Subject: Desk stand that keeps a phone on the speaker

Hello,

We supply accessories to a large phone manufacturer, which sells them under its own name and reopens our prices every year. It wants a battery-powered desk stand that turns a phone so that its owner's face stays in the picture during calls and lessons. We need 60,000 a year. The complete stand must cost us less than 13 euros ex works at the start, and about 3% less each year after that.

It must work with any phone, with nothing installed on it. It should find a face 1.5 to 5 m away, whether the person sits or stands, and follow at 60 degrees a second, all the way round and as often as they like. Phones are 70 to 85 mm wide, up to 11 mm thick and up to 250 g, held in landscape or portrait. In portrait the socket at the phone's lower end stays free. By hand, the screen must tip 30 degrees down in landscape and 10 in portrait, and face straight up in both.

The foot may be 110 mm across. In landscape the phone's centre must be at least 180 mm above the desk, and the stand no higher than 300 mm. Without a phone it must weigh under 300 g. It may not fall over on a surface sloping 8 degrees. It must also fit a camera tripod (1/4-20 screw, projecting up to 4.5 mm). There, people will twist it while it runs and push the phone with up to 10 N, and nothing may break.

The data sheet already promises 3.7 V, 0.74 W mean draw and 6 hours a charge. It charges through USB-C within 4 hours, and plug bodies measure up to 6.5 x 12.35 mm. Use is indoors, up to 35 °C.

Our manufacturing partner has presses, die casting, turning, plastics moulding, toolmaking, sheet-metal work and electronics assembly. Its usual suppliers offer extrusions, springs, fasteners, rubber goods, motors, bearings and cells.

Regards,
Purchasing, phone accessories

**Design reasoning**

**1. What the loads are**

- A 250 g phone weighs 2.45 N. Its centre will sit about 29 mm ahead of any tilt hinge behind it, which gives 2.45 x 0.029 = 0.07 N m, or about 0.09 N m with the clamp.
- On a desk, a push of roughly 1 N at phone height already tips so light a stand. The 10 N push therefore matters on a tripod. At 226 mm above the desk it puts 10 x 0.21 = 2.1 N m on the turning joint.
- 10 N at the end of a phone in landscape twists that joint with about 0.9 N m, far more than a small motor needs. The drive must slip.

**2. Turning without end: everything rides round**

The usual layout has motor and battery in a fixed base and a turning head. Its wires then cross the joint, so it needs either a slip ring or a stop, and endless following rules out the stop. I turn it inside out. Motor, cell, board and camera ride in the column, and the motor's shaft points down into a socket on the fixed base. No wire crosses the joint, and the price of a slip ring is saved. The drawback is that a charging cable goes round with the column.

With nothing installed on the phone, the stand needs its own eye. A 2-megapixel camera in the column faces the same way as the phone and closes the control loop, so the drive needs no encoder.

**3. Pan drive and bearing**

- A phone in landscape has 0.25 x (0.161²/12 + 0.029²) = 0.00075 kg m². The stand adds about 0.0002. Reaching 60 degrees a second in 0.1 s takes about 10 mN m.
- An 8 degree slope adds 2.45 x 0.029 x sin 8° = 10 mN m from the phone, and about 12 with the stand's own parts. The sum is about 22 mN m.
- A 24 mm geared stepper, 1:64, is rated at 30 mN m with a peak of 34. Its gearbox holds the aim without current, and a slip clutch inside it gives way to hands. A direct brushless motor would be quieter, but it needs an encoder and holding current, and neither the price nor 0.74 W allows them.
- A 6803 ball bearing (17 x 26 x 5 mm) carries weight and tipping. A plain journal 5 mm long with 0.1 mm of play would let the phone rock by 0.1/5 x 210 = 4 mm. Both bearing seats are 0.1 mm shallower than the bearing, so the screws clamp its rings.
- The coupling's crush ribs press 0.1 mm on each shaft flat and take out the play.

**4. Column and power**

The motor can (24 mm) and an upright 18650 cell (18.5 x 69 mm) stand side by side, with the board upright above the motor. That gives a six-sided column about 69 mm over the corners below and 58 mm above, from 18 to 101 mm high.

The cell holds 3.7 V x 1.2 Ah = 4.44 Wh, and 4.44/0.74 = 6 h. Logic and camera take 0.68 W. The motor's 0.57 W counts for a tenth of the time.

One oval panel in front carries camera, lamp and button. The lens is 80 mm above the desk, so it looks up at a face. Its rocker aims 15 degrees up and 16.5 down, held by two squeezed O-rings.

**5. Neck and foot: keeping the phone over its support**

The neck stands behind the column's axis, so that a phone in portrait can hang in front of it. At the top it leans 35 degrees forward, which brings the tilt axis to 226.5 mm high and 2.3 mm behind the pan axis. Over the tilt range the phone's centre then moves from 27 mm ahead of the pan axis to 26 mm behind it. A straight neck would leave the hinge further back, and a phone tipped right over would hang out behind.

With a 250 g phone the centre of mass is about 158 mm up and 16 mm off the axis. In the worst pose it is about 168 and 17 mm. An 8 degree slope then needs support at 17 + 168 x tan 8° = 41 mm. The foot is 95 mm across and its pads reach 46 mm, good for nearly 10 degrees.

The foot screws on with a 1/4-20 stud. Its brass nut in the base is also the tripod socket, so one thread does both jobs.

**6. Tilt and roll by hand**

A ball joint would do both with fewer pieces, but every change of tilt would also upset the level. I use two separate friction hinges.

- **Tilt:** an M4 screw presses five disc springs in series by 0.6 mm, for about 170 N on two nylon washers. With friction of 0.25 at 4.7 mm radius, 2 x 170 x 0.25 x 0.0047 = 0.4 N m, against 0.09. Five in series make the force forgiving of creep.
- **Roll:** a wave washer presses the clamp on a 26 mm disc with 30 N. That gives about 0.1 N m at the disc's rim, against 2.45 x 0.0107 = 0.026 N m from a phone off centre. The roll screw seats on the spigot, so turning the clamp cannot undo it.

**7. Holding any phone in the middle**

With one fixed and one moving jaw, the centre would shift 7.5 mm between phones 70 and 85 mm wide. Two identical jaws with racks on one pinion keep it on the roll axis. One long coil spring for each jaw gives 5.5 N closed and 9.7 N open. The jaws take phones from 62 to 95 mm wide.

In portrait a third jaw carries the end of the phone. Its 23 mm notch leaves the socket free, and a squeezed rubber plug holds it with about 9 N against the phone's 2.45 N. Drawn right out, it reaches 104 mm from the tilt axis. Its lowest point is then 226.5 - 104 = 122.5 mm above the desk, clear of the column's cap at 107 mm, and with the screen 15 degrees down it stays about 3 mm ahead of the neck. Under a neck 20 mm shorter it would strike the cap as soon as a phone in portrait is tipped down.

**8. Materials and processes under a falling price**

- **Housings, neck, jaws:** injection-moulded PC-ABS. At 60,000 a year the tools pay back, and bosses, ribs and snaps are moulded in. Die-cast aluminium at the same walls weighs about 2.4 times as much and breaks the mass limit. Plain ABS is cheaper, but less tough where the 10 N push loads neck, cap and jaws.
- **Column shell:** its taper outruns its twist, so it draws straight off the core. Slides form only the window and the USB port.
- **Coupling and pinion:** moulded acetal, springy enough for the coupling's crush ribs and low in friction for the pinion.
- **Jaw linings:** TPE shot onto the jaws, with no gluing.
- **Foot stud:** cold-headed and rolled steel, moulded into the foot.
- **Pads:** die-cut EPDM and foam. One rubber plug serves as both button tip and end-jaw brake.
- **Bought to common sizes, so that suppliers can compete:** motor, bearing, cell, camera, connectors, most screws, insert nuts, disc springs and washers.

**9. Wires**

Four motor wires, three cell wires and the 45 mm camera ribbon all stay in the column. The ribbon has a slack loop, and its socket faces the panel's window, so it is plugged in from outside.

**10. Assembly and service**

1. Set the nut in the base ring. Stack carrier, bearing and coupling, and drive three screws.
2. Add frame, motor, cell with foam pads, and board. Plug in the leads.
3. Weld the neck's cover on, screw the neck to the cap, and the cap to the shell from inside.
4. Fit camera, button, lamp guide and retainer to the panel.
5. Lower the shell and drive three screws from below, through the base. Connect the ribbon, snap the panel in, screw on the foot.
6. Join knuckle and clamp cover. Lay pinion and jaws in the clamp body, close it, then drive the spring screws.
7. Pin the clamp to the neck and tighten the tilt screw 0.85 of a turn from snug.

For service the panel comes off first, to free the ribbon. Its catches are square, so it has to be prised, which may break them. Before release they need sloped faces that let go. A 2.5 mm key resets the tilt.

**11. Check against the brief**

- **Any phone, nothing installed:** met, as the stand sees with its own camera.
- **Face at 1.5 to 5 m, sitting or standing:** to be tested.
- **Endless turning:** met on battery. On the cable, the cable winds up. While it is plugged in, the processor therefore counts the motor's steps and unwinds after one full turn, which loses the face for about 360/60 = 6 s. A twist by hand slips the clutch uncounted, and a cable in the phone's own socket winds up unnoticed, even on battery. Both have to be undone by hand. With a cable the need is thus missed and stays open: the pan joint needs a turn sensor, and the buyer must be asked whether a cable may limit the turning.
- **60 degrees a second:** torque suffices on paper. The motor's torque at that speed is to be tested.
- **Phones 70 to 85 mm wide, 250 g:** met, with 62 to 95 mm.
- **11 mm thick:** the jaws' mouths take it, but it squeezes the 3 mm foam pad on the clamp's face to about 1 mm. The foam's push has to be worked out against the jaws' springs, and a softer pad chosen if it wins. The grip is to be tested.
- **Socket free in portrait:** met at the jaw. With the end jaw pushed in 8 to 14 mm, 37 to 43 mm remain between the phone's end and the level of the column's cap, and about 4 mm less with the screen tipped 10 degrees down. With the end jaw drawn right out, 29 mm remain. A neck 20 mm shorter would leave only 17 to 23 mm even with the jaw pushed in, and a long straight plug would need the screen tipped back. Whether usual plugs fit there with their cable's bend is to be tested.
- **Tilt:** met, with 35 degrees down in landscape (30 asked) and 15 in portrait (10 asked), and past straight up in both, wherever the end jaw stands.
- **Foot 110 mm:** met, 95 mm.
- **Phone's centre at 180 mm:** met, 226 mm upright and 210 mm at full downward tilt.
- **Height 300 mm:** met in landscape, 293 mm with jaws open at the worst tilt. Turned up and drawn right out, the end jaw reaches about 330 mm. Whether the limit binds there too is a question for the buyer; if so, the roll needs a stop and the tilt an earlier one.
- **Mass 300 g:** met, as adding up the pieces gives about 268 g. The specified 237 g is too low and must be corrected. To be weighed.
- **8 degree slope:** nearly 10 by calculation, as it needs 41 mm of the pads' 46. To be tested.
- **Twisting and 10 N on a tripod:** the clutch gives way to twisting. A push level with the tilt hinge loads neck, cap and bearing in full, and hardest the two screws at the neck's root. They must hold 10 x 0.118 = 1.2 N m, a fifth more than under a neck 20 mm shorter. A push from behind at the top of a phone in portrait first tips the hinge as far as it goes, and then loads them with about 10 x 0.18 = 1.8 N m. Screws and bosses have to be worked out for that, and tested.
- **Tripod screw:** met, the nut is 6.4 mm deep and the screw projects up to 4.5 mm.
- **3.7 V, 0.74 W, 6 h:** 0.68 + 0.1 x 0.57 = 0.74 W for a speaker who makes it turn a tenth of the time. If it never rests, about 3.5 h. Even the 6 h drain all 4.44 Wh, with nothing spare for ageing or a weak cell, so they aren't shown. The cell needs more capacity in the same size, and must still charge within 4 hours.
- **USB-C:** the opening, 7.4 x 13.2 mm, clears the plug. Charging at 0.5 A should take about 3 h, to be tested.
- **35 °C:** to be tested. A linear charger would waste (5 - 3.7) x 0.5 = 0.65 W, and charging while tracking might bring the board to 74 to 84 °C beside it. I use a switching charger, which at about 90% efficiency wastes 3.7 x 0.5 x (1/0.9 - 1) = 0.2 W. The lithium-ion cell close by may be charged only up to about 45 °C, and the charger stops at that limit by the cell's thermistor. How warm the board makes the cell has to be worked out, and the column vented if that stops the charge. Whether 4 hours still suffice in a 35 °C room has to be tested.
- **13 euros, then 3% less a year:** not costed, which has to be done before the tools are ordered. The missing slip ring, the common bought parts and the shared pieces serve it, but the turn sensor and the cell of more capacity will add to the cost.
- **60,000 a year:** suits the moulds chosen.

The unwinding of the cable is software, which the model below doesn't hold, and need only be ready by the first delivery.

design.py (build123d, millimetres) builds the pieces and their assembly, and ends with product, the parts list, where each made piece names the folder of its shop programs. Its other words: bodies: what moves as one, the first standing still; joins: how the copies of a body hold; joints: a tree, each at 0 in the pose drawn; after: joints that move first; holds_by: the pair that keeps a setting, or hand, or load; flexible: thin and springy; stops: copies that meet at the end of a range; couples: gears, screws, belts and cables; followers: pushed along until they touch; springs: their two ends; cables: drawn only; order: each copy with the way it comes from, and how far; show: about six seconds of the product at work; comes_out: pulls right out; prop: only held or worked on; yearly: how many are made in a year; spec: the ratings, loads, sizes and flows of such a product; drives: what moves each axis; tools: tool points with their payload. Part 1 of 3:

FILE: design.py
"""Face-tracking phone stand: a motor-driven pan column with its own camera, and a three-jaw clamp that is tilted and rolled by hand."""
import functools
import math

from build123d import *


# ---- Moulding and screws
DRAFT = 1.0
RIB_DRAFT = 0.6
SHUT_OFF = 3  # draft where steel closes on steel
RIB = 1.2
SCREW, SCREW_L, PILOT, CLEAR, BOSS, HEAD_ROOM = 2, 6, 1.6, 2.3, 4.2, 4.3
BIG_SCREW, BIG_SCREW_L, BIG_PILOT, BIG_CLEAR, BIG_BOSS = 2.9, 9.5, 2.3, 3.3, 6.0
LONG_SCREW_L = 8
TIP_ROOM = 0.6  # under a screw's tip
FIT = 0.15  # play a side where one moulding locates another

# ---- Foot
FOOT_D, FOOT_TOP_D, FOOT_H, FOOT_RIM, FOOT_LIFT, FOOT_WALL = 95, 73, 9, 2.8, 0.6, 1.6
FOOT_HUB_D, FOOT_HUB_Z, FOOT_RIBS = 13, 2.8, 8
PAD_R, PAD_W, PAD_T, PAD_ARC, PADS = 44.8, 3, 1, 70, 4
TRIPOD_D, TRIPOD_PITCH = 6.35, 1.27  # 1/4-20 UNC tripod thread (ISO 1222)
STUD_AF, STUD_HEAD, STUD_Z, STUD_OUT, STUD_THREAD = 9, 2.2, 6.5, 6.5, 7.5  # the foot's stud fills the whole nut
STUD_L = FOOT_H - STUD_Z + STUD_OUT
NUT_D, NUT_L = 8, 6.4
RING_GATE_R, FOOT_GATE_R, GATE_RELIEF = 5.2, 8.4, (2.8, 0.5)  # foot and base ring each have a groove for the other's gate scar

# ---- Column: a twisted hexagon, as height, radius over the corners and the first corner's bearing from the front
COLUMN = [(19.6, 34.6, 18.5), (60, 31.5, 28.2), (100.6, 29.4, 35)]
BULGE, CREASE_R = 1 / 30, 2.2
SHELL_Z, SHELL_TOP, SHELL_WALL = 18.2, 101.3, 1.8
DECK_Z, DECK_T = 97.4, 1.6
SHELL_SCREW_R, SHELL_SCREW_CORNERS, SHELL_CORING = 29.6, (1, 3, 5), 17  # bosses behind three creases, cored until they run into the leaning wall
KEY_CORNER, KEY_R = 2, 30.5
HOOK_RIB_Z, HOOK_RIB_Y = 49, 19.2
PORT_W, PORT_H, PORT_R = 7.4, 13.2, 1  # clears the largest plug body of USB Type-C, 6.5 x 12.35

# ---- Base ring and pan drive
RING = [(FOOT_H, 1.3), (14, 0), (16, 0.05), (17.6, 1.4)]  # height, and how far inside the column's foot
RING_FLOOR = 10.6
BEARING_BORE, BEARING_D, BEARING_W, BEARING_RING, BEARING_Z = 17, 26, 5, 19.9, 13  # 6803
CRUSH_RIBS, CRUSH_W, CRUSH_H, CRUSH_GRIP = 9, 0.6, 0.2, 0.1  # straight ribs on the drafted seats grip the bearing
NIP = 0.1  # both seats are so much shallower than the bearing, so that the screws clamp its rings
HUB_TOP = BEARING_Z + BEARING_W - NIP
HUB_SCREW_R, HUB_POCKET_R, HUB_POCKET_W, HUB_POCKET_ARC = 6.3, 6.45, 1.6, 50
COUPLING_D, COUPLING_T, COUPLING_SEAT, COUPLING_HUB, COUPLING_H = 19.6, 3.4, 2.6, 7.6, 4.3
FLAT_RIB_Y = 1.3  # two crush ribs press on each flat of the motor's shaft, so that it has no play
CUP_D, LIP_D, LIP_T = 29, 23.2, 1.3
CARRIER_Z, CARRIER_T, CARRIER_RIBS, SKIRT_D, FLANGE_Z = 14.8, 1.4, 12, 53.4, 21.6
FRAME_Z, FRAME_T, FRAME_D = BEARING_Z + BEARING_W, 1.6, 48.6
FRAME_SCREWS = [(x, side * y) for x, y in ((13.6, 15.3), (-15.3, 10.5)) for side in (-1, 1)]
MOTOR_Z, CAN_D, CAN_H, CAN_OFFSET, EAR_PITCH, EAR_W, EAR_T = 26.5, 24, 19, 7, 31, 6.5, 0.8
SHAFT_D, SHAFT_L, FLATS, FLATS_L, MOTOR_BOX_OUT = 5, 10, 3, 6, 15
MOTOR_SCREWS = [(-CAN_OFFSET, s * EAR_PITCH / 2) for s in (-1, 1)]
CELL_D, CELL_L, CELL_X = 18.5, 69, 16.4  # 18650 with its protection board; the bay takes 68 to 70
CELL_PAD, CELL_PAD_R, CELL_PAD_T, CELL_PAD_FITTED, CELL_PAD_X = (8, 12), 1, 4, 2.8, 17.9  # foam at each end, squeezed 30%
CELL_Z = DECK_Z - CELL_PAD_FITTED - CELL_L
CELL_SEAT = CELL_Z - CELL_PAD_FITTED
CELL_WALL, CELL_WRAP, CELL_RIBS, CELL_RIB_L = 1.7, 60, (-60, 60, 180), 8  # a wall parts it from the motor, and three ribs of the shell hold its top
HOOD_Z, HOOD_T, HOOD_BORE = 22.9, 1.1, 10  # keeps the cell off the coupling's screws
PILLAR, PILLAR_TOP, CRADLE_T, CRADLE_TOP = (6.5, 5.6), 61, 1.9, 52

# ---- Main board: upright, its X to the front, its Y up, its parts to the left
BOARD_X, BOARD_Z, BOARD_T, BOARD_H = 2, 46.5, 1, 46.5
BOARD_FRONT, BOARD_REAR, BOARD_NOTCH = 18.5, -23.7, (11, 19.5)
BOARD_SCREWS, BOARD_HOLE = [(13.6, 11.5), (-13.6, 11.5)], 2.3
USB_AT, USB_SIZE = (-21.4, 8), (8.94, 6.8, 3.2)  # USB Type-C receptacle
CELL_SOCKET_AT, MOTOR_SOCKET_AT, RIBBON_SOCKET_AT = (-17, 42), (2, 4.2), (6.6, 33.8)  # the ribbon's socket faces the panel's window
PLUG_PITCH, SOCKET_H, PLUG_H = 1.25, 4.7, 5.9
SWITCH_X, SWITCH_TIP, SWITCH_TRAVEL = 16.6, 2.75, 0.3

# ---- Front panel; a depth named _Y is measured forward from the pan axis
PANEL_Z, PANEL_L, PANEL_W, PANEL_T, PANEL_GAP = 68.1, 56.4, 21.5, 1, 0.4
LEDGE, SKIRT_Y, PANEL_WALL = 1.25, 22.3, 1.6  # only the rim that lies on the shell's ledge is thinner than this wall
HOOK_Z, HOOK_W, BARB = (53.2, 85.6), 3.8, 0.5
CAMERA_Z, CAMERA_Y, ROCKER_W, ROCKER_R, ROCKER_FACE = 80.3, 23.5, 13.2, 13.2, 4.6
AIM, AIM_STOP_X, AIM_STOP_Y, AIM_STOP_Z, RIBBON_GATE = (-16.5, 15), 3.9, 16.53, 70, 7.2  # a rib in the shell ends the camera's swing
LENS_CONE, LENS_HOLE, ROCKER_BEVEL = 7.6, 4.2, 0.9
MODULE, MODULE_BACK, MODULE_FRONT, LID_T = 8.5, -3, 3.2, 1.5
ROCKER_SCREWS, TRUNNION_D, TRUNNION_X, TRUNNION_SEAT = [(0, 6.7), (0, -6.7)], 3.4, 8.1, 3.6
RING_BORE, RING_CORD, RING_PIN_X = 2, 1, 9.3  # an O-ring on each trunnion's end, squeezed 20% in the seat, keeps the aim
RETAINER_Y, RETAINER_T, RETAINER_SCREWS = CAMERA_Y - TRUNNION_SEAT / 2, 2, [(6.3, 59), (-6.3, 59)]
LAMP_Z, LAMP_D, LAMP_FACE = 62, 2, 28.2
LAMP_COLLAR = 3.4
BUTTON_Z, BUTTON_D, BUTTON_FACE, BUTTON_BEVEL = 50.5, 12.6, 29.8, 1.2
BUTTON_SEAT, BUTTON_FLANGE, BUTTON_T, TIP_D, TIP_L = 26.4, 14.4, 1.6, 3.5, 3
BUTTON_PLAY, TIP_GIVE = 0.4, 0.65  # the gap before the switch, and what the rubber tip yields after it has clicked
BUTTON_TRAVEL, TIP_Y = BUTTON_PLAY + SWITCH_TRAVEL + TIP_GIVE, SWITCH_X + SWITCH_TIP + BUTTON_PLAY
RETURN_D, RETURN_WIRE, RETURN_COILS, RETURN_FREE = 5.5, 0.4, 5, 9.5  # the button's spring: 1.2 N at rest; with the switch it clicks at 3 N
RETURN_L = BUTTON_FACE - BUTTON_T - RETAINER_Y

# ---- Cap and neck
CAP = [(101.6, 0.7), (102.2, 0), (103.2, 0.1), (106, 3.4), (106.8, 5.3)]  # height, and how far inside the column's top
CAP_T, PLINTH_T, CAP_SCREWS, CAP_RIBS = 1.6, 3, [(0, -15), (13, 19), (-13, 19)], (-12.8, -5.2, 5.2, 12.8)
# The neck's sections: height along its seam, half width, front edge, and the crown of its cover
NECK = [(109, 18.2, 10.3, 3.6), (129, 16.7, 12.6, 3.6), (149, 15.5, 13.8, 3.6), (169, 14.5, 14.4, 3.6), (191, 13.6, 14.6, 3.6),
        (200.5, 13.3, 14.7, 4.1), (210, 13.1, 14.8, 5.2), (218.5, 13, 14.8, 6), (227, 13, 14.8, 6.4)]
NECK_BACK, NECK_CROWN, NECK_DRAFT = 20, 1.1, 1.5
NECK_Z, NECK_TOP = NECK[0][0], 214.2
NECK_WALL, NECK_FLOOR, COVER_Z, SCARF = 1.5, 2.4, NECK_Z + 0.4, 15  # the cover's upper end is welded under the fork, on a slope
NECK_SCREWS, NECK_KEY, NECK_KEY_H = [(9, 15.8), (-9, 15.8)], (7, 2.6), 1.6
NECK_BOSS_TOP, NECK_BOSS_WALL = NECK_Z + BIG_SCREW_L - 1.2, 1.3  # the screws' bosses stand off the front wall on two ribs

# ---- Tilt and roll: behind the phone the neck leans forward, which keeps the phone over the foot at any tilt
HEAD_Y, HEAD_Z, LEAN, BEND_Z = 2.3, 226.5, 35, NECK[4][0]
TILT = (-LEAN, 180 - LEAN)  # with a phone over 90 wide, the lower jaw meets the neck up to 4 degrees before the forward stop
EAR_D, FORK_W, FORK_GAP, FORK_FLOOR, FORK_DEPTH, TONGUE_W = 13, 26.6, 10, 1.6, 7.2, 8
# Five disc springs face each other on the tilt screw. Each is pressed from 0.6 to this height: 0.6 mm in all, 0.85 of a turn from snug, for 170 N and 0.4 N m.
# With 0.15 mm lost to bedding, creep and wear the joint still holds 0.3 N m, against 0.09 of phone and clamp; a 2.5 mm key resets it.
TILT_SHIM, DISC_SPRINGS, DISC_SPRING_D, DISC_SPRING_T, DISC_SPRING_H, TILT_SCREW_L = 0.5, 5, 8, 0.4, 0.48, 22
FRICTION_BORE, FRICTION_D, FRICTION_T, COLLAR_H = 6.4, 12, 1, 0.7  # each friction washer is pressed onto a collar of the tongue
FORK_LEAD = (1.3, 0.5)  # length and depth of the lead-in on which the ears spring over the washers
DISC_D, DISC_BACK, SPIGOT_D, ROLL_SHIM, WASHER_T = 26, 6.8, 10, 0.5, 1.2
WAVE_T, WAVE_FREE, WAVE_H = 0.15, 1.1, 0.5  # the roll joint's wave washer: strip, free and fitted height; it springs back from flat
M4, M4_CLEAR, INSERT_D, INSERT_L = 4, 4.3, 5, 6

# ---- Clamp: its X along the phone, its Y across it, its Z forward from the seam of body and cover
CLAMP_Y = -14.3
BODY = [(-26.5, 33), (26, 33), (35, 14.5), (53, 14.5)]  # half the outline
BODY_R, BODY_WALL, BODY_H, BODY_FLOOR, COVER_H, COVER_FLOOR = 7, 1.5, 6.1, 4.7, 6.6, 5.1
BODY_SCREWS, BODY_SCREW_SEAT = [*[(x, y) for x in (-22.1, 22.1) for y in (-21, 21)], (47.5, 0)], -2.3
COVER_GATE_R = 9.1  # the knuckle's disc has a groove for the cover's gate scar
SLIDE_PLAY, ARM_T = 0.2, 3  # the slides are greased
JAW_W, HOOK_R, HOOK_T, HOOK_Y = 20, 12.4, 2.5, 32.6
JAW_TRAVEL = (-8, 13)  # the jaws close on a phone 62 wide, and open for one 95 wide and 13 thick
HOOK_CENTRE = SLIDE_PLAY + HOOK_R
GRIP_R, HOOK_EDGE, NOSE_R = 6.9, 1.3, 2.6
HOOK_ROOT = 2.9  # a claw thickens toward its arm
END_W, END_FLARE, NOTCH_W, NOTCH_Z = 32.4, 4, 23, 8.2
END_X = 86.8
# The end jaw slides in to centre the phone on the roll axis. It clears the cap even when drawn right out, and in portrait the head dips until the arm nears the neck.
END_TRAVEL, PORTRAIT_DIP = 14, 15
BRAKE_X, BRAKE_SEAT = 40, 2.35  # a rubber plug in its arm, squeezed 20% against the body, holds it with 9 N
GEAR_M, GEAR_Z, GEAR_SHIFT, BACKLASH, GEAR_PIN, GEAR_HUB = 0.8, 12, 0.3, 0.12, 3, 0.5
RACK_TEETH, ARM_X, LEG_X, LEG_END, LEG_SHOULDER, LUG_T = range(-6, 5), -3.8, 13.5, -19, 14.5, 2.5
KEEL = (11.6, 13.3)  # runs along the leg in a groove of the body
SPRING_X, SPRING_Z, SPRING_SEAT, SPRING_D, SPRING_WIRE, TUNNEL_W = 17.3, 2.3, 27.5, 3.8, 0.45, 5
GUIDE_L, GUIDE_THREAD = 60, 6  # each spring goes into its closed tunnel on a long screw, whose head is its seat
SPRING_L = SPRING_SEAT - LEG_END - LUG_T
SPRING_FREE, SPRING_COILS = 80, 56  # each gives 5.5 N closed, 7 N as drawn and 9.7 N open
BACK_PAD, BACK_PAD_R, BACK_PAD_T = (38, 46), 5, 3
PHONE_L, PHONE_W, PHONE_T, PHONE_R, PHONE_X = 160.7, 77.6, 7.85, 12, 10.7
PHONE_OUT = 150  # it slides in and out at the clamp's open end

FRONT, SIDE = Plane.XZ, Plane.YZ
UP = (Align.CENTER, Align.CENTER, Align.MIN)
DOWN = (Align.CENTER, Align.CENTER, Align.MAX)
DISC_Y = CLAMP_Y + COVER_H - HEAD_Y  # the knuckle's disc, from the tilt axis
SPIGOT_L = COVER_H - COVER_FLOOR + ROLL_SHIM + WAVE_H
SHELL_SCREWS = [tuple(Vector(0, -SHELL_SCREW_R).rotate(Axis.Z, COLUMN[0][2] + 60 * k))[:2] for k in SHELL_SCREW_CORNERS]
HUB_SCREWS = [tuple(Vector(HUB_SCREW_R, 0).rotate(Axis.Z, 120 * k))[:2] for k in range(3)]
PORT_AT = (BOARD_X - BOARD_T - USB_SIZE[2] / 2, BOARD_Z + USB_AT[1])
GUIDE_BOSS_Y = LEG_END + JAW_TRAVEL[0]  # the boss of the spring's screw is also the leg's stop
END_ROOT, END_PAD_Y = SPRING_X + TUNNEL_W / 2 + RIB + 0.3 + END_TRAVEL - END_X, PHONE_X + PHONE_L / 2 - END_X  # the end jaw's arm and pad, from its claw's axis


# ================================================================ features that many pieces share
def tan(degrees):
    return math.tan(math.radians(degrees))


def drafted(sketch, root, tip, plane=Plane.XY, draft=DRAFT, mode=Mode.ADD):
    """A rib, pad or pocket: the sketch lies at the root, and the sides lean in toward the tip."""
    for face in sketch.faces():
        face = face if face.normal_at().Z > 0 else -face
        solid = Solid.extrude_taper(face, (0, 0, abs(tip - root)), draft) if draft else Solid.extrude(face, (0, 0, abs(tip - root)))
        add((solid if (solid.center().Z > 0) == (tip > root) else solid.mirror(Plane.XY)).moved(plane.offset(root).location), mode=mode)


def posts(spots, d, root, tip, plane=Plane.XY, draft=RIB_DRAFT, mode=Mode.ADD):
    """Round bosses, d across at the tip."""
    high, way = abs(tip - root), plane.z_dir * (1 if root > tip else -1)
    places = [Plane(plane.from_local_coords((x, y, tip)), z_dir=way) for x, y in spots]
    add([Solid.make_cone(d / 2, d / 2 + high * tan(draft), high, p) if draft else Solid.make_cylinder(d / 2, high, p) for p in places], mode=mode)


def holes(spots, d, start, end, plane=Plane.XY):
    posts(spots, d, start, end, plane, 0, Mode.SUBTRACT)


def pilots(spots, mouth, floor, plane=Plane.XY):
    """Drafted holes for the small thread-forming screws."""
    posts(spots, PILOT - 0.1, mouth, floor, plane, DRAFT, Mode.SUBTRACT)


def lead_ins(spots, d, mouth, way, plane=Plane.XY, size=0.3):
    """Chamfers at the mouths of holes that run the given way along the plane's normal."""
    posts(spots, d, mouth - way * 0.1, mouth + way * size, plane, 45, Mode.SUBTRACT)


def blocks(*spans):
    """A sketch of rectangles, each from x0 to x1 and from y0 to y1."""
    with BuildSketch(mode=Mode.PRIVATE) as sketch:
        for x0, x1, y0, y1 in spans:
            with Locations(((x0 + x1) / 2, (y0 + y1) / 2)):
                Rectangle(abs(x1 - x0), abs(y1 - y0))
    return sketch.sketch


def outline(points, radius=0):
    with BuildSketch(mode=Mode.PRIVATE) as sketch:
        with BuildLine():
            Polyline(*points, close=True)
        make_face()
        if radius:
            fillet(sketch.vertices(), radius)
    return sketch.sketch


def oval(x, y, width, length):
    """An upright slot."""
    with BuildSketch(mode=Mode.PRIVATE) as sketch:
        with Locations((x, y)):
            SlotOverall(length, width, rotation=90)
    return sketch.sketch


def arcs(radius, width, angle, count, start=0):
    """Curved slots, evenly spaced round the origin."""
    with BuildSketch(mode=Mode.PRIVATE) as sketch:
        for k in range(count):
            SlotArc(Edge.make_circle(radius, start_angle=start + 360 * k / count - angle / 2, end_angle=start + 360 * k / count + angle / 2), width)
    return sketch.sketch


def turned(profile, mode=Mode.ADD):
    """A body of revolution about Z, from points (radius, height)."""
    revolve(Plane.XZ * outline(profile), Axis.Z, mode=mode)


# ================================================================ the column's skin
def column_row(z):
    """Radius and bearing of the corners at a height, on the parabola through the three rows."""
    shares = [math.prod((z - other[0]) / (row[0] - other[0]) for other in COLUMN if other is not row) for row in COLUMN]
    return [sum(share * row[k] for share, row in zip(shares, COLUMN)) for k in (1, 2)]


def hexagon(z, inset=0, like=None):
    """The column's section at the height `like`, with bulging faces and round creases, drawn at z."""
    radius, bearing = column_row(z if like is None else like)
    radius -= 1.1 * inset
    middle = radius * (math.cos(math.pi / 6) + BULGE)
    with BuildSketch(mode=Mode.PRIVATE) as section:
        with BuildLine():
            for k in range(6):
                ThreePointArc(*[Vector(0, -r).rotate(Axis.Z, bearing + 60 * k + a) for r, a in ((radius, 0), (middle, 30), (radius, 60))])
        make_face()
        fillet(section.vertices(), CREASE_R)
    return Pos(0, 0, z) * section.sketch


@functools.cache
def column_body(inset=0, low=COLUMN[0][0], high=COLUMN[2][0]):
    with BuildPart() as body:
        loft([hexagon(z, inset) for z in (low, COLUMN[1][0], high)])
    return body.part


def panel_oval(inset):
    return oval(0, PANEL_Z, PANEL_W - 2 * inset, PANEL_L - 2 * inset)


def key_rib(play=0):
    return blocks((-RIB / 2 - play, RIB / 2 + play, -KEY_R + play, -KEY_R - 4)).rotate(Axis.Z, COLUMN[0][2] + 60 * KEY_CORNER)


def catch_depth(z):
    """The drafted rear edge of the two ribs that the panel's hooks catch."""
    return HOOK_RIB_Y - (z - HOOK_RIB_Z) * tan(RIB_DRAFT)


# ================================================================ foot and base
def crush_ribs(root, crest, low, high):
    with BuildSketch(mode=Mode.PRIVATE) as ribs:
        Circle(max(root, crest))
        Circle(min(root, crest), mode=Mode.SUBTRACT)
        with PolarLocations(crest, CRUSH_RIBS, 20):
            Rectangle(2, CRUSH_W, mode=Mode.INTERSECT)
    drafted(ribs.sketch, low, high, draft=0)


def gate_groove(radius, way):
    half, deep = GATE_RELIEF[0] / 2, way * GATE_RELIEF[1]
    turned([(radius - half - 0.2, FOOT_H), (radius - half, FOOT_H + deep), (radius + half, FOOT_H + deep), (radius + half + 0.2, FOOT_H)], Mode.SUBTRACT)


def make_foot_stud():
    with BuildPart() as stud:
        Cylinder(TRIPOD_D / 2, STUD_L, align=UP)
        chamfer(stud.edges().sort_by(Axis.Z)[-1], 0.5)
        with BuildSketch():
            RegularPolygon(STUD_AF / 2, 6, major_radius=False)  # keys it in the foot
        extrude(amount=-STUD_HEAD)
    return stud.part


def make_foot():
    rim, top, seat = FOOT_D / 2, FOOT_TOP_D / 2, PAD_R - PAD_W / 2 - 1.1
    under = FOOT_H - FOOT_WALL
    with BuildPart() as foot:
        turned([(0, FOOT_H), (top, FOOT_H), (rim, FOOT_RIM), (rim - 0.05, FOOT_LIFT + 0.4), (rim - 0.45, FOOT_LIFT), (seat, FOOT_LIFT), (seat - 0.2, 4), (top - 0.5, under), (0, under)])
        fillet([e for e in foot.edges().filter_by(GeomType.CIRCLE) if abs(e.radius - top) < 0.01], 2)
        posts([(0, 0)], FOOT_HUB_D, under, FOOT_HUB_Z, draft=2)
        for k in range(FOOT_RIBS):
            drafted(blocks((FOOT_HUB_D / 2 - 1, top + 0.3, -0.55, 0.55)).rotate(Axis.Z, 360 * k / FOOT_RIBS), under + 0.5, 4.2, draft=RIB_DRAFT)
        drafted(arcs(PAD_R, PAD_W + 0.3, PAD_ARC, PADS), 0, PAD_T, draft=0, mode=Mode.SUBTRACT)
        gate_groove(RING_GATE_R, -1)
        add(make_foot_stud().moved(Pos(0, 0, STUD_Z)), mode=Mode.SUBTRACT)
    return foot.part


def make_foot_pad():
    with BuildPart() as pad:
        extrude(arcs(PAD_R, PAD_W, PAD_ARC, 1), amount=PAD_T, dir=(0, 0, 1))
    return pad.part


def hub_coring():  # under the hub's screws
    return arcs(HUB_POCKET_R + 0.4, 2.4, HUB_POCKET_ARC - 5, 3)


def make_base_ring():
    with BuildPart() as ring:
        loft([hexagon(z, inset, COLUMN[0][0]) for z, inset in RING], ruled=True)
        loft([hexagon(RING_FLOOR, 2.5, COLUMN[0][0]), hexagon(RING[-1][0] + 0.1, 2.3, COLUMN[0][0])], ruled=True, mode=Mode.SUBTRACT)
        journal, shoulder = BEARING_BORE / 2 - CRUSH_H + CRUSH_GRIP, BEARING_RING / 2 - 0.3
        turned([(0, RING_FLOOR), (CUP_D / 2 + 2, RING_FLOOR), (shoulder + 1.2, RING_FLOOR + 0.6), (shoulder + 0.1, RING_FLOOR + 1.6), (shoulder, BEARING_Z), (journal, BEARING_Z), (journal - 0.08, HUB_TOP - 0.4), (journal - 0.3, HUB_TOP), (0, HUB_TOP)])
        crush_ribs(journal - 0.3, BEARING_BORE / 2 + CRUSH_GRIP, BEARING_Z, HUB_TOP - 1)
        drafted(arcs(HUB_POCKET_R, HUB_POCKET_W, HUB_POCKET_ARC, 3, 60), HUB_TOP, RING_FLOOR + 1, mode=Mode.SUBTRACT)  # they take the coupling's dogs
        posts([(0, 0)], NUT_D - 0.08, FOOT_H, FOOT_H + NUT_L + 0.1, mode=Mode.SUBTRACT)
        drafted(hub_coring(), FOOT_H, RING_FLOOR + 0.5, mode=Mode.SUBTRACT)
        holes([(0, 0)], TRIPOD_D + 0.4, FOOT_H, HUB_TOP)
        gate_groove(FOOT_GATE_R, 1)
        lead_ins([(0, 0)], NUT_D, FOOT_H, 1)
        pilots(HUB_SCREWS, HUB_TOP, FRAME_Z + COUPLING_SEAT - LONG_SCREW_L - TIP_ROOM)
        holes(SHELL_SCREWS, HEAD_ROOM, FOOT_H, RING_FLOOR + 0.5)  # for the driver; the foot covers them
    return ring.part


def make_drive_coupling():
    with BuildPart() as coupling:
        posts([(0, 0)], COUPLING_D - 0.1, 0, COUPLING_T, draft=DRAFT)
        posts([(0, 0)], COUPLING_HUB, COUPLING_T, COUPLING_H)
        drafted(arcs(HUB_POCKET_R, HUB_POCKET_W - 0.2, HUB_POCKET_ARC, 3, 60), 0, -1.5, draft=4)
        with BuildSketch():
            Circle(SHAFT_D / 2 + FIT)
            Rectangle(FLATS + FIT, 2 * SHAFT_D, mode=Mode.INTERSECT)  # the motor's shaft, with two flats
        extrude(amount=COUPLING_H, mode=Mode.SUBTRACT)
        chamfer(coupling.faces().sort_by(Axis.Z)[-1].inner_wires()[0].edges(), 0.3)
        crest, wall, top = FLATS / 2 - CRUSH_GRIP, (FLATS + FIT) / 2, COUPLING_H - 0.4
        for side in (-1, 1):
            rib = outline([(side * x, z) for x, z in ((crest, 0), (crest, top - 0.6), (wall + 0.1, top), (wall + 0.1, 0))])
            for y in (-FLAT_RIB_Y, FLAT_RIB_Y):
                drafted(rib, y - CRUSH_W / 2, y + CRUSH_W / 2, FRONT, 0)
        holes(HUB_SCREWS, CLEAR, 0, COUPLING_T)
        holes(HUB_SCREWS, HEAD_ROOM, COUPLING_SEAT, COUPLING_T)
    return coupling.part


# ================================================================ inside the column
def make_motor_carrier():
    seat, cup, skirt = BEARING_D / 2 + CRUSH_H - CRUSH_GRIP, CUP_D / 2, SKIRT_D / 2
    lip, deck, flange = BEARING_Z, CARRIER_Z + CARRIER_T, FLANGE_Z - CARRIER_T
    with BuildPart() as carrier:
        drafted(hexagon(0, SHELL_WALL + FIT, FLANGE_Z), flange, FLANGE_Z, draft=0)
        holes([(0, 0)], SKIRT_D - 2, flange, FLANGE_Z)
        turned([(LIP_D / 2, lip - LIP_T), (cup - 0.1, lip - LIP_T), (cup, CARRIER_Z), (skirt - 0.2, CARRIER_Z), (skirt, FLANGE_Z), (skirt - CARRIER_T + 0.1, FLANGE_Z), (skirt - CARRIER_T - 0.1, deck),
                (cup + 0.05, deck), (cup, HUB_TOP), (seat + 0.3, HUB_TOP), (seat + 0.06, HUB_TOP - 0.4), (seat, lip), (LIP_D / 2, lip)])
        crush_ribs(seat + 0.3, BEARING_D / 2 - CRUSH_GRIP, lip, FRAME_Z - 1)
        for k in range(CARRIER_RIBS):  # one runs to each of the shell's bosses
            drafted(blocks((-CARRIER_T / 2, CARRIER_T / 2, 0.5 - cup, 0.8 - skirt)).rotate(Axis.Z, COLUMN[0][2] + 60 + 360 * k / CARRIER_RIBS), CARRIER_Z, lip - LIP_T + 0.3, draft=RIB_DRAFT)
        posts(FRAME_SCREWS, BOSS, deck, HUB_TOP)
        posts(FRAME_SCREWS, BOSS, CARRIER_Z, FRAME_Z + FRAME_T - SCREW_L - 1)
        holes(FRAME_SCREWS, PILOT, FRAME_Z, RING_FLOOR)
        holes(SHELL_SCREWS, CLEAR, flange, FLANGE_Z)
        drafted(key_rib(0.3), flange, FLANGE_Z, draft=0, mode=Mode.SUBTRACT)
    return carrier.part


def cell_seat(margin):
    half_x, half_y = (size / 2 + margin for size in CELL_PAD)
    return blocks((CELL_PAD_X - half_x, CELL_PAD_X + half_x, -half_y, half_y))


def make_motor_frame():
    top, inner, lip = FRAME_Z + FRAME_T, CELL_D / 2 + FIT, LIP_D / 2
    middles = [(BOARD_X + PILLAR[0] / 2, y) for y, _ in BOARD_SCREWS]
    grown = (PILLAR_TOP - top) * tan(RIB_DRAFT)
    with BuildPart() as frame:
        posts([(0, 0)], FRAME_D, FRAME_Z, top, draft=0)
        posts([(0, 0)], CUP_D + 2 * (FIT + RIB), FRAME_Z, FRAME_Z - 1.4)  # pilot round the carrier's cup
        holes([(0, 0)], CUP_D + 2 * FIT, FRAME_Z, FRAME_Z - 2)
        drafted(blocks((0, FRAME_D, -CELL_PAD[1] / 2, CELL_PAD[1] / 2)), FRAME_Z, FRAME_Z - 2, draft=0, mode=Mode.SUBTRACT)  # open where the cell's seat is cored
        turned([(lip, top), (lip - 0.1, HOOD_Z), (HOOD_BORE / 2, HOOD_Z), (HOOD_BORE / 2, HOOD_Z + HOOD_T), (lip + 1.6, HOOD_Z + HOOD_T), (lip + 1.7, top)])  # also stiffens the edge that holds the bearing down
        posts(MOTOR_SCREWS, BIG_BOSS, top, MOTOR_Z)
        with BuildSketch(mode=Mode.PRIVATE) as cheek:  # holds the cell, and runs into the board's pillar
            with Locations((CELL_X, 0)):
                Circle(inner + CRADLE_T)
                Circle(inner, mode=Mode.SUBTRACT)
            add(outline([(CELL_X, 0), (CELL_X + 20 / tan(CELL_WRAP), 20), (CELL_X, 20)]), mode=Mode.INTERSECT)
            add(blocks((BOARD_X + 3, CELL_X, inner, inner + CRADLE_T)))
        for side in (cheek.sketch, cheek.sketch.mirror(Plane.XZ)):
            drafted(side, top, CRADLE_TOP, draft=RIB_DRAFT)
        drafted(blocks((CELL_X - inner - CELL_WALL, CELL_X - inner, -inner - 1, inner + 1)), HOOD_Z + HOOD_T, CRADLE_TOP, draft=RIB_DRAFT)
        for x, y in middles:
            half_x, half_y = PILLAR[0] / 2 + grown, PILLAR[1] / 2 + grown
            drafted(blocks((x - half_x - 0.8, x + half_x, y - half_y, y + half_y)), top, PILLAR_TOP, draft=RIB_DRAFT)
        drafted(blocks((0, BOARD_X, -20, 20)), BOARD_Z - FIT, PILLAR_TOP, draft=0, mode=Mode.SUBTRACT)  # the board's seat and ledge
        holes([(0, 0)], LIP_D, FRAME_Z, top)
        posts([(x - 0.3, y) for x, y in middles], 3.2, FRAME_Z - 2, PILLAR_TOP - 7, mode=Mode.SUBTRACT)
        holes([(y, BOARD_Z + z) for y, z in BOARD_SCREWS], PILOT, BOARD_X, BOARD_X - BOARD_T + SCREW_L + TIP_ROOM, SIDE)
        drafted(cell_seat(0.5), top, CELL_SEAT, draft=5)
        drafted(cell_seat(-1), FRAME_Z, CELL_SEAT - FRAME_T, draft=5, mode=Mode.SUBTRACT)
        posts(MOTOR_SCREWS, BIG_PILOT - 0.1, MOTOR_Z, FRAME_Z - 2, mode=Mode.SUBTRACT)
        holes(FRAME_SCREWS, CLEAR, FRAME_Z, top)
    return frame.part


def make_cell_pad():
    with BuildPart() as pad:
        with BuildSketch():
            RectangleRounded(*CELL_PAD, CELL_PAD_R)
        extrude(amount=CELL_PAD_T)
    return pad.part


def board_outline():
    return outline([(BOARD_REAR, 0), (BOARD_FRONT, 0), (BOARD_FRONT, BOARD_NOTCH[1]), BOARD_NOTCH, (BOARD_NOTCH[0], BOARD_H), (BOARD_REAR, BOARD_H)], 1)


def make_main_board():
    with BuildPart() as board:
        extrude(board_outline(), amount=BOARD_T, dir=(0, 0, 1))
        holes(BOARD_SCREWS, BOARD_HOLE, 0, BOARD_T)
    return board.part


# ================================================================ column shell and cap
def shell_fittings():
    """What hangs on the inside of the wall: the carrier's bosses and key, and the ribs beside the window."""
    with BuildPart() as fittings:
        wide = 2 * (SCREW + (DECK_Z - FLANGE_Z) * tan(RIB_DRAFT))
        for k in SHELL_SCREW_CORNERS:
            drafted(oval(0, -SHELL_SCREW_R - wide / 2, wide, 2 * wide).rotate(Axis.Z, COLUMN[0][2] + 60 * k), DECK_Z, FLANGE_Z, draft=RIB_DRAFT)
        drafted(key_rib(20 * tan(RIB_DRAFT)), FLANGE_Z + 18, FLANGE_Z - 2, draft=RIB_DRAFT)
        for side in (-1, 1):
            drafted(blocks((side * 8.8, side * 12, -catch_depth(DECK_Z), -32)), DECK_Z, HOOK_RIB_Z, draft=RIB_DRAFT)
            reach = AIM_STOP_X if side > 0 else RIBBON_GATE  # the left one leaves room for the ribbon's loop
            stop = [(reach, 0), (10.5, 0), (10.5, -4), (13, -4), (13, 1.2), (11.6, 2.6), (reach, 2.6)]  # reaches round the upper hook, and backs camera and retainer
            drafted(outline([(side * x, y - AIM_STOP_Y) for x, y in stop]), DECK_Z, AIM_STOP_Z, draft=RIB_DRAFT)
        inner, tip = CELL_D / 2 + FIT, DECK_Z - CELL_RIB_L
        for angle in CELL_RIBS:  # their sloping ends lead the cell in
            rib = outline([(inner - 0.1, DECK_Z), (inner, tip + 3), (inner + 1.5, tip), (inner + 3.6, tip), (inner + 3.8, DECK_Z)])
            drafted(rib, -RIB / 2, RIB / 2, Plane(Pos(CELL_X, 0) * Rot(0, 0, angle) * FRONT.location), 0)
        add(column_body(SHELL_WALL / 2, SHELL_Z - 1, DECK_Z + 1), mode=Mode.INTERSECT)
    return fittings.part


def shell_window():
    """The steel that forms the panel's recess and window."""
    with BuildPart() as window:
        drafted(panel_oval(-PANEL_GAP), SKIRT_Y, 45, FRONT, 0)
        add(column_body(PANEL_T), mode=Mode.SUBTRACT)
        drafted(panel_oval(LEDGE - FIT - 14 * tan(RIB_DRAFT)), 32, 18, FRONT, RIB_DRAFT)
    return window.part


def shell_port():
    with BuildPart() as port:
        with BuildSketch(mode=Mode.PRIVATE) as mouth:
            with Locations(PORT_AT):
                RectangleRounded(PORT_W + 1.2, PORT_H + 1.2, PORT_R + 0.6)
        drafted(mouth.sketch, -45, -25, FRONT, 1.7)
    return port.part


@functools.cache
def make_column_shell():
    low, high = COLUMN[0][0], COLUMN[2][0]
    with BuildPart() as shell:
        add(column_body())
        loft([hexagon(SHELL_Z, 0.9, low), hexagon(low)], ruled=True)
        loft([hexagon(high), hexagon(SHELL_TOP, 0.7, high)], ruled=True)
        add(column_body(SHELL_WALL, SHELL_Z - 1, DECK_Z), mode=Mode.SUBTRACT)
        drafted(hexagon(0, SHELL_WALL, high), SHELL_TOP + 1, DECK_Z + DECK_T, draft=0, mode=Mode.SUBTRACT)  # takes the cap's lip
        add(shell_fittings())
        for x in (BOARD_X - BOARD_T - FIT - 1.4, BOARD_X + FIT):  # guide the board's upper edge
            drafted(blocks((x, x + 1.4, -3, 3)), DECK_Z, BOARD_Z + BOARD_H - 1.5)
        drafted(outline([(BOARD_X - BOARD_T / 2 + x, BOARD_Z + BOARD_H + z) for x, z in ((-1.6, -1.7), (1.6, -1.7), (0, 0.3))]), -4, 4, FRONT, 0, Mode.SUBTRACT)  # and lead it in
        posts(SHELL_SCREWS, PILOT - 0.3, FLANGE_Z, FLANGE_Z + SHELL_CORING, mode=Mode.SUBTRACT)
        holes(CAP_SCREWS, CLEAR, DECK_Z, DECK_Z + DECK_T)
        posts([(0, 0)], 2.4, DECK_Z + DECK_T, SHELL_TOP)  # the sprue is clipped off here, under the cap
        add(shell_window(), mode=Mode.SUBTRACT)
        add(shell_port(), mode=Mode.SUBTRACT)  # USB-C, at the back
    return shell.part


def plinth_section(z, flare):
    """The neck's root, flared at the front."""
    _, half, front, crown = NECK[0]
    with BuildSketch(mode=Mode.PRIVATE) as section:
        with BuildLine():
            ThreePointArc((-half - flare / 8, front - flare), (0, front - NECK_CROWN - flare), (half + flare / 8, front - flare))
            Line((half + flare / 8, front - flare), (half + flare / 25, NECK_BACK + 0.6))
            ThreePointArc((half + flare / 25, NECK_BACK + 0.6), (0, NECK_BACK + crown + flare / 8), (-half - flare / 25, NECK_BACK + 0.6))
            Line((-half - flare / 25, NECK_BACK + 0.6), (-half - flare / 8, front - flare))
        make_face()
        fillet(section.vertices(), 1.4)
    return Pos(0, 0, z) * section.sketch


def plinth_pocket():
    return outline([(-15.8, 11), (15.8, 11), (15, 17.6), (10.5, 21), (-10.5, 21), (-15, 17.6)], 1.5)


def make_top_cap():
    like, seat, top = COLUMN[2][0], DECK_Z + DECK_T, CAP[-1][0]
    with BuildPart() as ribs:  # lead the neck's load to the screws and the deck
        lengthwise = [(x - 0.7, x + 0.7, -30, 30) for x in CAP_RIBS]
        drafted(blocks(*lengthwise, (CAP_RIBS[1], CAP_RIBS[2], CAP_SCREWS[0][1] - RIB / 2, CAP_SCREWS[0][1] + RIB / 2)), NECK_Z - 1, seat, draft=RIB_DRAFT)
        posts(CAP_SCREWS, BOSS, NECK_Z - 1, seat)
    with BuildPart() as room:
        loft([hexagon(z, inset, like) for z, inset in ((seat - 0.1, 3.1), (103.6, 3.25), (top - CAP_T, 5.3))], ruled=True)
        drafted(plinth_pocket(), 101, NECK_Z - PLINTH_T, draft=2)
        add(ribs.part, mode=Mode.SUBTRACT)
    with BuildPart() as cap:
        loft([hexagon(z, inset, like) for z, inset in CAP], ruled=True)
        loft([plinth_section(z, flare) for z, flare in ((102.5, 5), (top - 0.1, 3.2), (top + 0.5, 1.6), (top + 1.2, 0.6), (NECK_Z, 0))], ruled=True)
        drafted(hexagon(0, SHELL_WALL + FIT, like), CAP[0][0], seat, draft=0)  # lip
        add(room.part, mode=Mode.SUBTRACT)
        holes(CAP_SCREWS, PILOT, seat, top - CAP_T)
        holes(NECK_SCREWS, BIG_CLEAR, NECK_Z - PLINTH_T, NECK_Z)
        drafted(oval(NECK_SCREWS[0][1], 0, NECK_KEY[1], NECK_KEY[0]).rotate(Axis.Z, 90), NECK_Z, NECK_Z + NECK_KEY_H, draft=5)  # locates the neck
    return cap.part


# ================================================================ front panel, camera, lamp and button
def hook_reliefs(side):
    """The room between two barbs and the plate, where the plate's back is flat so that a slide can leave."""
    root = side * (PANEL_W / 2 - LEDGE - 0.05)
    behind = [min(p.Y for p, _ in column_body(PANEL_T).find_intersection_points(Axis((root, 0, z - HOOK_W / 2), (0, 1, 0)))) for z in HOOK_Z]
    return root, blocks(*[(y, FIT + 0.25 - catch_depth(z - HOOK_W / 2), z - HOOK_W / 2, z + HOOK_W / 2) for y, z in zip(behind, HOOK_Z)])


def make_front_panel():
    outer, inner = PANEL_W / 2 - LEDGE, PANEL_W / 2 - LEDGE - RIB
    with BuildPart() as back:  # all that stands behind the plate
        drafted(panel_oval(LEDGE - 0.1), 32, SKIRT_Y, FRONT)
        drafted(panel_oval(LEDGE + RIB - 0.1), SKIRT_Y, 32, FRONT, mode=Mode.SUBTRACT)
        for z in HOOK_Z:
            drafted(blocks((-12, 12, z - HOOK_W / 2 - 1.1, z + HOOK_W / 2 + 1.1)), SKIRT_Y, 32, FRONT, RIB_DRAFT, Mode.SUBTRACT)
            catch = catch_depth(z - HOOK_W / 2) - FIT
            for side in (-1, 1):
                drafted(blocks((side * (inner + 0.1), side * (outer + 0.1), z - HOOK_W / 2 - 0.1, z + HOOK_W / 2 + 0.1)), 32, catch - 1.8, FRONT, RIB_DRAFT)
                barb = outline([(side * (outer - 0.5), -catch), (side * (outer + FIT + BARB), -catch), (side * (outer + FIT + BARB), 0.3 - catch), (side * (outer - 0.5), 1.8 - catch)])
                drafted(barb, z - HOOK_W / 2 + 0.2, z + HOOK_W / 2 - 0.2, draft=0)
        posts([(0, BUTTON_Z)], 2 * inner - 0.2, 32, BUTTON_SEAT, FRONT, DRAFT)
        posts([(0, LAMP_Z)], 4.6, 32, BUTTON_SEAT, FRONT)
        posts(RETAINER_SCREWS, BOSS, 32, RETAINER_Y, FRONT, DRAFT)
        drafted(blocks(*[(side * (ROCKER_W / 2 + 0.25), side * (inner + 0.5), CAMERA_Z - 3, CAMERA_Z + 2.8) for side in (-1, 1)]), 32, SKIRT_Y, FRONT, RIB_DRAFT)  # round the trunnions
        add(column_body(PANEL_T / 2), mode=Mode.INTERSECT)
    with BuildPart() as wall:
        drafted(panel_oval(LEDGE + 0.4), 20, 35, FRONT, 0)
        add(column_body(PANEL_T / 3), mode=Mode.INTERSECT)
        add(column_body(PANEL_WALL), mode=Mode.SUBTRACT)
    with BuildPart() as panel:
        drafted(panel_oval(0), 20, 35, FRONT, 0)
        add(column_body(), mode=Mode.INTERSECT)
        add(column_body(PANEL_T), mode=Mode.SUBTRACT)
        add(wall.part)
        add(back.part)
        drafted(oval(0, CAMERA_Z, ROCKER_W + 0.5, 2 * ROCKER_R + 0.4), SKIRT_Y, 32, FRONT, 0, Mode.SUBTRACT)
        with BuildSketch(mode=Mode.PRIVATE) as bearing:  # the trunnions lie in these
            with Locations((-CAMERA_Y, CAMERA_Z)):
                Circle(TRUNNION_SEAT / 2)
            add(blocks((-CAMERA_Y, 0, CAMERA_Z - TRUNNION_SEAT / 2, CAMERA_Z + TRUNNION_SEAT / 2)))
        drafted(bearing.sketch, -12, 12, SIDE, 0, Mode.SUBTRACT)
        for side in (-1, 1):
            root, reliefs = hook_reliefs(side)
            drafted(reliefs & blocks((-32, -SKIRT_Y, 0, SHELL_TOP)), root, side * PANEL_W, SIDE, 0, Mode.SUBTRACT)
        holes([(0, LAMP_Z)], LAMP_D + 0.1, SKIRT_Y, 32, FRONT)
        holes([(0, BUTTON_Z)], BUTTON_D + 0.5, SKIRT_Y, 32, FRONT)
        posts([(0, BUTTON_Z)], BUTTON_D + 0.5, 31, BUTTON_SEAT + 1.6, FRONT, 20, Mode.SUBTRACT)
        pilots(RETAINER_SCREWS, RETAINER_Y, RETAINER_Y - RETAINER_T + SCREW_L + TIP_ROOM, FRONT)
    return panel.part


def rocker_wheel():
    """The rocker is a slice of a round-rimmed wheel, so that it fills its window at any aim."""
    half = ROCKER_W / 2
    with BuildPart() as wheel:
        with BuildSketch():
            with BuildLine():
                Polyline((half - 0.3, ROCKER_R - half + 0.3), (half, 0), (-half, 0), (0.3 - half, ROCKER_R - half + 0.3))
                ThreePointArc((0.3 - half, ROCKER_R - half + 0.3), (0, ROCKER_R), (half - 0.3, ROCKER_R - half + 0.3))
            make_face()
        revolve(axis=Axis.X)
    return wheel.part


def make_camera_rocker():
    with BuildPart() as rocker:
        add(rocker_wheel())
        drafted(blocks((-20, 20, -20, 20)), MODULE_BACK, ROCKER_FACE, draft=0, mode=Mode.INTERSECT)
        chamfer(rocker.faces().sort_by(Axis.Z)[-1].edges(), ROCKER_BEVEL)
        for d, x in ((TRUNNION_D, TRUNNION_X), (RING_BORE, RING_PIN_X)):
            posts([(0, 0)], d, -x, x, SIDE, 0)
        drafted(oval(0, 0, MODULE + 0.4, 22.4), MODULE_BACK, MODULE_FRONT, draft=RIB_DRAFT, mode=Mode.SUBTRACT)
        posts(ROCKER_SCREWS, BOSS, MODULE_FRONT, MODULE_BACK)
        holes(ROCKER_SCREWS, PILOT, MODULE_BACK, MODULE_FRONT - 0.3)
        turned([(0, MODULE_FRONT), (LENS_HOLE / 2, MODULE_FRONT), (LENS_HOLE / 2, MODULE_FRONT + 0.5), (LENS_CONE / 2, ROCKER_FACE), (0, ROCKER_FACE)], Mode.SUBTRACT)
    return rocker.part


def make_camera_back():
    with BuildPart() as back:
        drafted(oval(0, 0, ROCKER_W - 1, 2 * ROCKER_R - 1.8), 0, -LID_T, draft=10)
        for x in (-1, 1):
            for y in (-1, 1):
                drafted(blocks((x * 3.2, x * (MODULE / 2 + 0.05), y * 4.7, y * 7)), 0, 1.2, draft=2)
        holes(ROCKER_SCREWS, CLEAR, -LID_T, 0)
        drafted(outline([(x, side * 3.6) for x, side in ((-ROCKER_W, -1), (1, -1), (1, 1), (-ROCKER_W, 1))], 1), -LID_T, 0, draft=0, mode=Mode.SUBTRACT)  # the ribbon slips in from the side
    return back.part


def make_camera_retainer():
    half, arm, tongue, back = PANEL_W / 2 - LEDGE - 0.1, ROCKER_W / 2 + 0.4, BUTTON_FLANGE / 2 + 0.4, RETAINER_Y - RETAINER_T
    waist, yoke, tip = HOOK_Z[0] + HOOK_W / 2 + 1, CAMERA_Z - ROCKER_R - 1, CAMERA_Z + 2.4
    with BuildPart() as retainer:
        with BuildSketch(mode=Mode.PRIVATE) as plate:
            add(blocks((-half, half, waist, tip), (-tongue, tongue, BUTTON_Z, waist)))
            with Locations((0, BUTTON_Z)):
                Circle(tongue)
            add(blocks((-arm, arm, yoke, tip)), mode=Mode.SUBTRACT)
        drafted(plate.sketch, RETAINER_Y, back, FRONT, 0)
        for side in (-1, 1):  # the arms shut the trunnions' seats; a hard push lays them on the shell's ribs
            drafted(blocks((side * arm, side * (half - 0.8), LAMP_Z, tip)), back, AIM_STOP_Y + 0.15, FRONT, 2)
        holes(RETAINER_SCREWS, CLEAR, back, RETAINER_Y, FRONT)
        holes([(0, LAMP_Z)], LAMP_D + 0.5, back, RETAINER_Y, FRONT)
        holes([(0, BUTTON_Z)], TIP_D + 0.7, back, RETAINER_Y, FRONT)
    return retainer.part


def make_light_guide():
    rear, front = RETAINER_Y + 0.1 - LAMP_FACE, BUTTON_SEAT - LAMP_FACE
    with BuildPart() as guide:
        turned([(0, 0), (LAMP_D / 2, 0), (LAMP_D / 2, front), (LAMP_COLLAR / 2 - 0.1, front), (LAMP_COLLAR / 2, rear), (LAMP_D / 2 + 0.1, rear), (LAMP_D / 2 + 0.05, BOARD_FRONT + 0.6 - LAMP_FACE), (0, BOARD_FRONT + 0.6 - LAMP_FACE)])
    return guide.part


def make_button():
    face, stop, tip = BUTTON_FACE - BUTTON_SEAT, RETAINER_Y + BUTTON_TRAVEL - BUTTON_SEAT, TIP_Y + TIP_L - BUTTON_SEAT
    r = BUTTON_D / 2
    with BuildPart() as button:
        turned([(0, face), (r - 0.05, face), (r, 0), (BUTTON_FLANGE / 2, 0), (BUTTON_FLANGE / 2, -1.1), (r, -1.1), (r - 0.05, stop), (r - 1.25, stop), (r - 1.4, face - BUTTON_T), (TIP_D / 2 + 0.1, face - BUTTON_T), (TIP_D / 2, tip), (0, tip)])
        chamfer(button.faces().sort_by(Axis.Z)[-1].edges(), BUTTON_BEVEL)
    return button.part


def make_button_tip():
    with BuildPart() as tip:
        Cylinder(TIP_D / 2, TIP_L, align=UP)
    return tip.part


def coil(d, wire, length):
    """A coil spring, as the tube that it fills when fitted."""
    with BuildPart() as spring:
        Cylinder(d / 2, length, align=UP)
        holes([(0, 0)], d - 2 * wire, 0, length)
    return spring.part


def make_button_spring():
    return coil(RETURN_D, RETURN_WIRE, RETURN_L)


# ================================================================ neck and knuckle
BEND_R = (HEAD_Z - (NECK_BACK - HEAD_Y) / tan(LEAN) - BEND_Z) / tan(LEAN / 2)
SEAM_END = HEAD_Y + (HEAD_Z - NECK_TOP) * tan(LEAN)
STOP_FACE = DISC_BACK + FORK_GAP / 2 * tan(DRAFT)  # where the knuckle's drafted disc meets the ears


def neck_place(run):
    """Carries a level section round the neck's bend, to this height along the seam."""
    turn = min(max(math.degrees((run - BEND_Z) / BEND_R), 0), LEAN)
    return Pos(0, NECK_BACK - BEND_R, BEND_Z) * Rot(turn, 0, 0) * Pos(0, BEND_R - NECK_BACK, run - BEND_Z - math.radians(turn) * BEND_R)


def on_head(down, back):
    """A point of the side view, from the tilt axis down along the leaning seam and back from it."""
    return tuple(Vector(back, -down).rotate(Axis.Z, LEAN) + Vector(HEAD_Y, HEAD_Z))[:2]


def across(sketch, mode=Mode.ADD):
    """A side view, drawn right through the neck."""
    drafted(sketch, -40, 40, SIDE, 0, mode)


def behind_seam(shift=0):
    bend = math.radians(LEAN) * BEND_R
    low, *arc, high = [tuple((neck_place(BEND_Z + run) * Pos(0, NECK_BACK + shift)).position)[1:] for run in (-100, 0, bend / 2, bend, 60)]
    with BuildSketch(mode=Mode.PRIVATE) as side:
        with BuildLine():
            ThreePointArc(*arc)
            Polyline(arc[-1], high, (60, high[1]), (60, low[1]), low, arc[0])
        make_face()
    return side.sketch


def between(low, low_slope, high, high_slope):
    """The side view of a stretch of the neck. Its ends lie at these heights on the seam, and rise toward the back by these angles."""
    return outline([*[(y, low + (y - NECK_BACK) * tan(low_slope)) for y in (-20, 40)], *[(y, high + (y - SEAM_END) * tan(high_slope)) for y in (40, -20)]])


def neck_loft(sections):
    with BuildPart() as body:
        for stretch in (sections[:5], sections[4:7], sections[6:]):  # upright, bend and head
            loft(stretch)
    return body.part

@functools.cache
def neck_body(inset=0, back=1):
    sections = []
    for run, half, front, _ in NECK:
        narrow, wide = (half - inset + (y - NECK_BACK) * tan(NECK_DRAFT) for y in (front + inset, NECK_BACK + back))
        with BuildSketch(mode=Mode.PRIVATE) as section:
            with BuildLine():
                ThreePointArc((-narrow, front + inset), (0, front - NECK_CROWN + inset), (narrow, front + inset))
                Polyline((narrow, front + inset), (wide, NECK_BACK + back), (-wide, NECK_BACK + back), (-narrow, front + inset))
            make_face()
            fillet(section.vertices().sort_by(Axis.Y)[:2], 0.8)
        sections.append(neck_place(run) * section.sketch)
    return neck_loft(sections)


def neck_room(play=0, top=NECK_TOP):
    with BuildPart() as room:
        add(neck_body(NECK_WALL + play, 2))
        across(between(NECK_Z + NECK_FLOOR + play, -DRAFT, top, DRAFT), Mode.INTERSECT)
    return room.part


def fork_floor():
    """The ridge between the ears, where the mould parts, and the floor's rear end."""
    ridge = HEAD_Z - FORK_DEPTH / math.cos(math.radians(LEAN))
    return (HEAD_Y, ridge), (HEAD_Y + 60, ridge - 60 * tan(2))


def ear_profile():
    """The fork from the side; the knuckle's disc lands on its rear flank."""
    r = EAR_D / 2
    with BuildSketch(mode=Mode.PRIVATE) as ear:
        with BuildLine():
            ThreePointArc(on_head(0, -r), on_head(-r, 0), on_head(0, r))
            Polyline(on_head(0, r), on_head(4, STOP_FACE), on_head(15.5, STOP_FACE), (SEAM_END + 6.6, NECK_TOP + 6.6 * tan(SCARF)), (SEAM_END, NECK_TOP), on_head(10.2, -r), on_head(0, -r))
        make_face()
    return ear.sketch


def boss_reliefs(play=0):
    """Cored from the root, between the screws' bosses and the front wall."""
    half, top = BIG_BOSS / 2 - 1 + play, NECK_BOSS_TOP - 1 + play
    with BuildPart() as reliefs:
        for x, y in NECK_SCREWS:
            drafted(blocks((x - half, x + half, 5, y - BIG_PILOT / 2 - NECK_BOSS_WALL + play)), NECK_Z, top)
        add(neck_body(NECK_WALL - 0.1 - play, 4), mode=Mode.INTERSECT)
    return reliefs.part


@functools.cache
def make_neck():
    floor, (ridge, rear) = FORK_GAP / 2 + FORK_FLOOR, fork_floor()
    with BuildPart() as inside:
        drafted(blocks(*[(side * (FORK_GAP / 2 - 0.6), side * (FORK_GAP / 2 + 1.4), BEND_Z, NECK_TOP + 2) for side in (-1, 1)]), 5, -25, FRONT, RIB_DRAFT)  # under the ears
        across(outline([on_head(5, 3), on_head(16.5, 3), on_head(36, -6.5), on_head(36, -12), on_head(5, -12)]), Mode.INTERSECT)
        for x, _ in NECK_SCREWS:
            drafted(blocks((x - BIG_BOSS / 2, x + BIG_BOSS / 2, NECK_Z + 1, NECK_BOSS_TOP)), -8, 1.35 - NECK_BACK, FRONT, RIB_DRAFT)
        add(neck_body(NECK_WALL / 2, 4), mode=Mode.INTERSECT)
    coring = outline([on_head(4.4, 5.1), on_head(15, 5.1), on_head(8.6, -5)], 0.9)  # in the ears' outer faces
    with BuildPart() as gap:
        mouth = [(-20, FORK_LEAD[1]), (-EAR_D / 2, FORK_LEAD[1]), (FORK_LEAD[0] - EAR_D / 2, 0), (0, 0), (20, 0)]
        walls = [(FORK_GAP / 2 + wider + abs(y) * tan(RIB_DRAFT), HEAD_Y + y) for y, wider in mouth]  # drafted both ways from the parting
        drafted(outline([*walls, *[(-x, y) for x, y in walls[::-1]]]), BEND_Z, HEAD_Z + EAR_D, draft=0)
        across(outline([on_head(FORK_DEPTH, -15), ridge, rear, (rear[0], HEAD_Z + 20), (-20, HEAD_Z + 20)]), Mode.INTERSECT)
    with BuildPart() as neck:
        add(neck_body())
        across(blocks((-20, 40, NECK_TOP + 1, HEAD_Z + 20)) + behind_seam(), Mode.SUBTRACT)
        add(neck_room(), mode=Mode.SUBTRACT)
        drafted(ear_profile(), -FORK_W / 2, FORK_W / 2, SIDE, 0)
        add(inside.part)
        add(gap.part, mode=Mode.SUBTRACT)
        add(boss_reliefs(), mode=Mode.SUBTRACT)
        for side in (-1, 1):
            drafted(outline([on_head(*p) for p in ((5, -5.3), (7, -STOP_FACE), (12.5, -STOP_FACE), (15, -5.3))]), side * (FORK_GAP / 2 + 0.1), side * 9, SIDE, 0)  # the forward stop
            drafted(coring, side * FORK_W / 2, side * floor, SIDE, DRAFT, Mode.SUBTRACT)
        posts([(HEAD_Y, HEAD_Z)], DISC_SPRING_D + 0.4, FORK_W / 2, floor, SIDE, DRAFT, Mode.SUBTRACT)
        with BuildSketch(mode=Mode.PRIVATE) as trap:
            with Locations((HEAD_Y, HEAD_Z)):
                RegularPolygon(3.65, 6, major_radius=False)
        drafted(trap.sketch, -FORK_W / 2, -floor, SIDE, RIB_DRAFT, Mode.SUBTRACT)
        holes([(HEAD_Y, HEAD_Z)], M4_CLEAR, -FORK_W / 2, FORK_W / 2, SIDE)
        holes(NECK_SCREWS, BIG_PILOT, NECK_Z, NECK_Z - PLINTH_T + BIG_SCREW_L + TIP_ROOM)
        drafted(oval(NECK_SCREWS[0][1], 0, NECK_KEY[1] + 0.2, NECK_KEY[0] + 0.2).rotate(Axis.Z, 90), NECK_Z, NECK_Z + NECK_FLOOR + 0.3, draft=0, mode=Mode.SUBTRACT)
    return neck.part
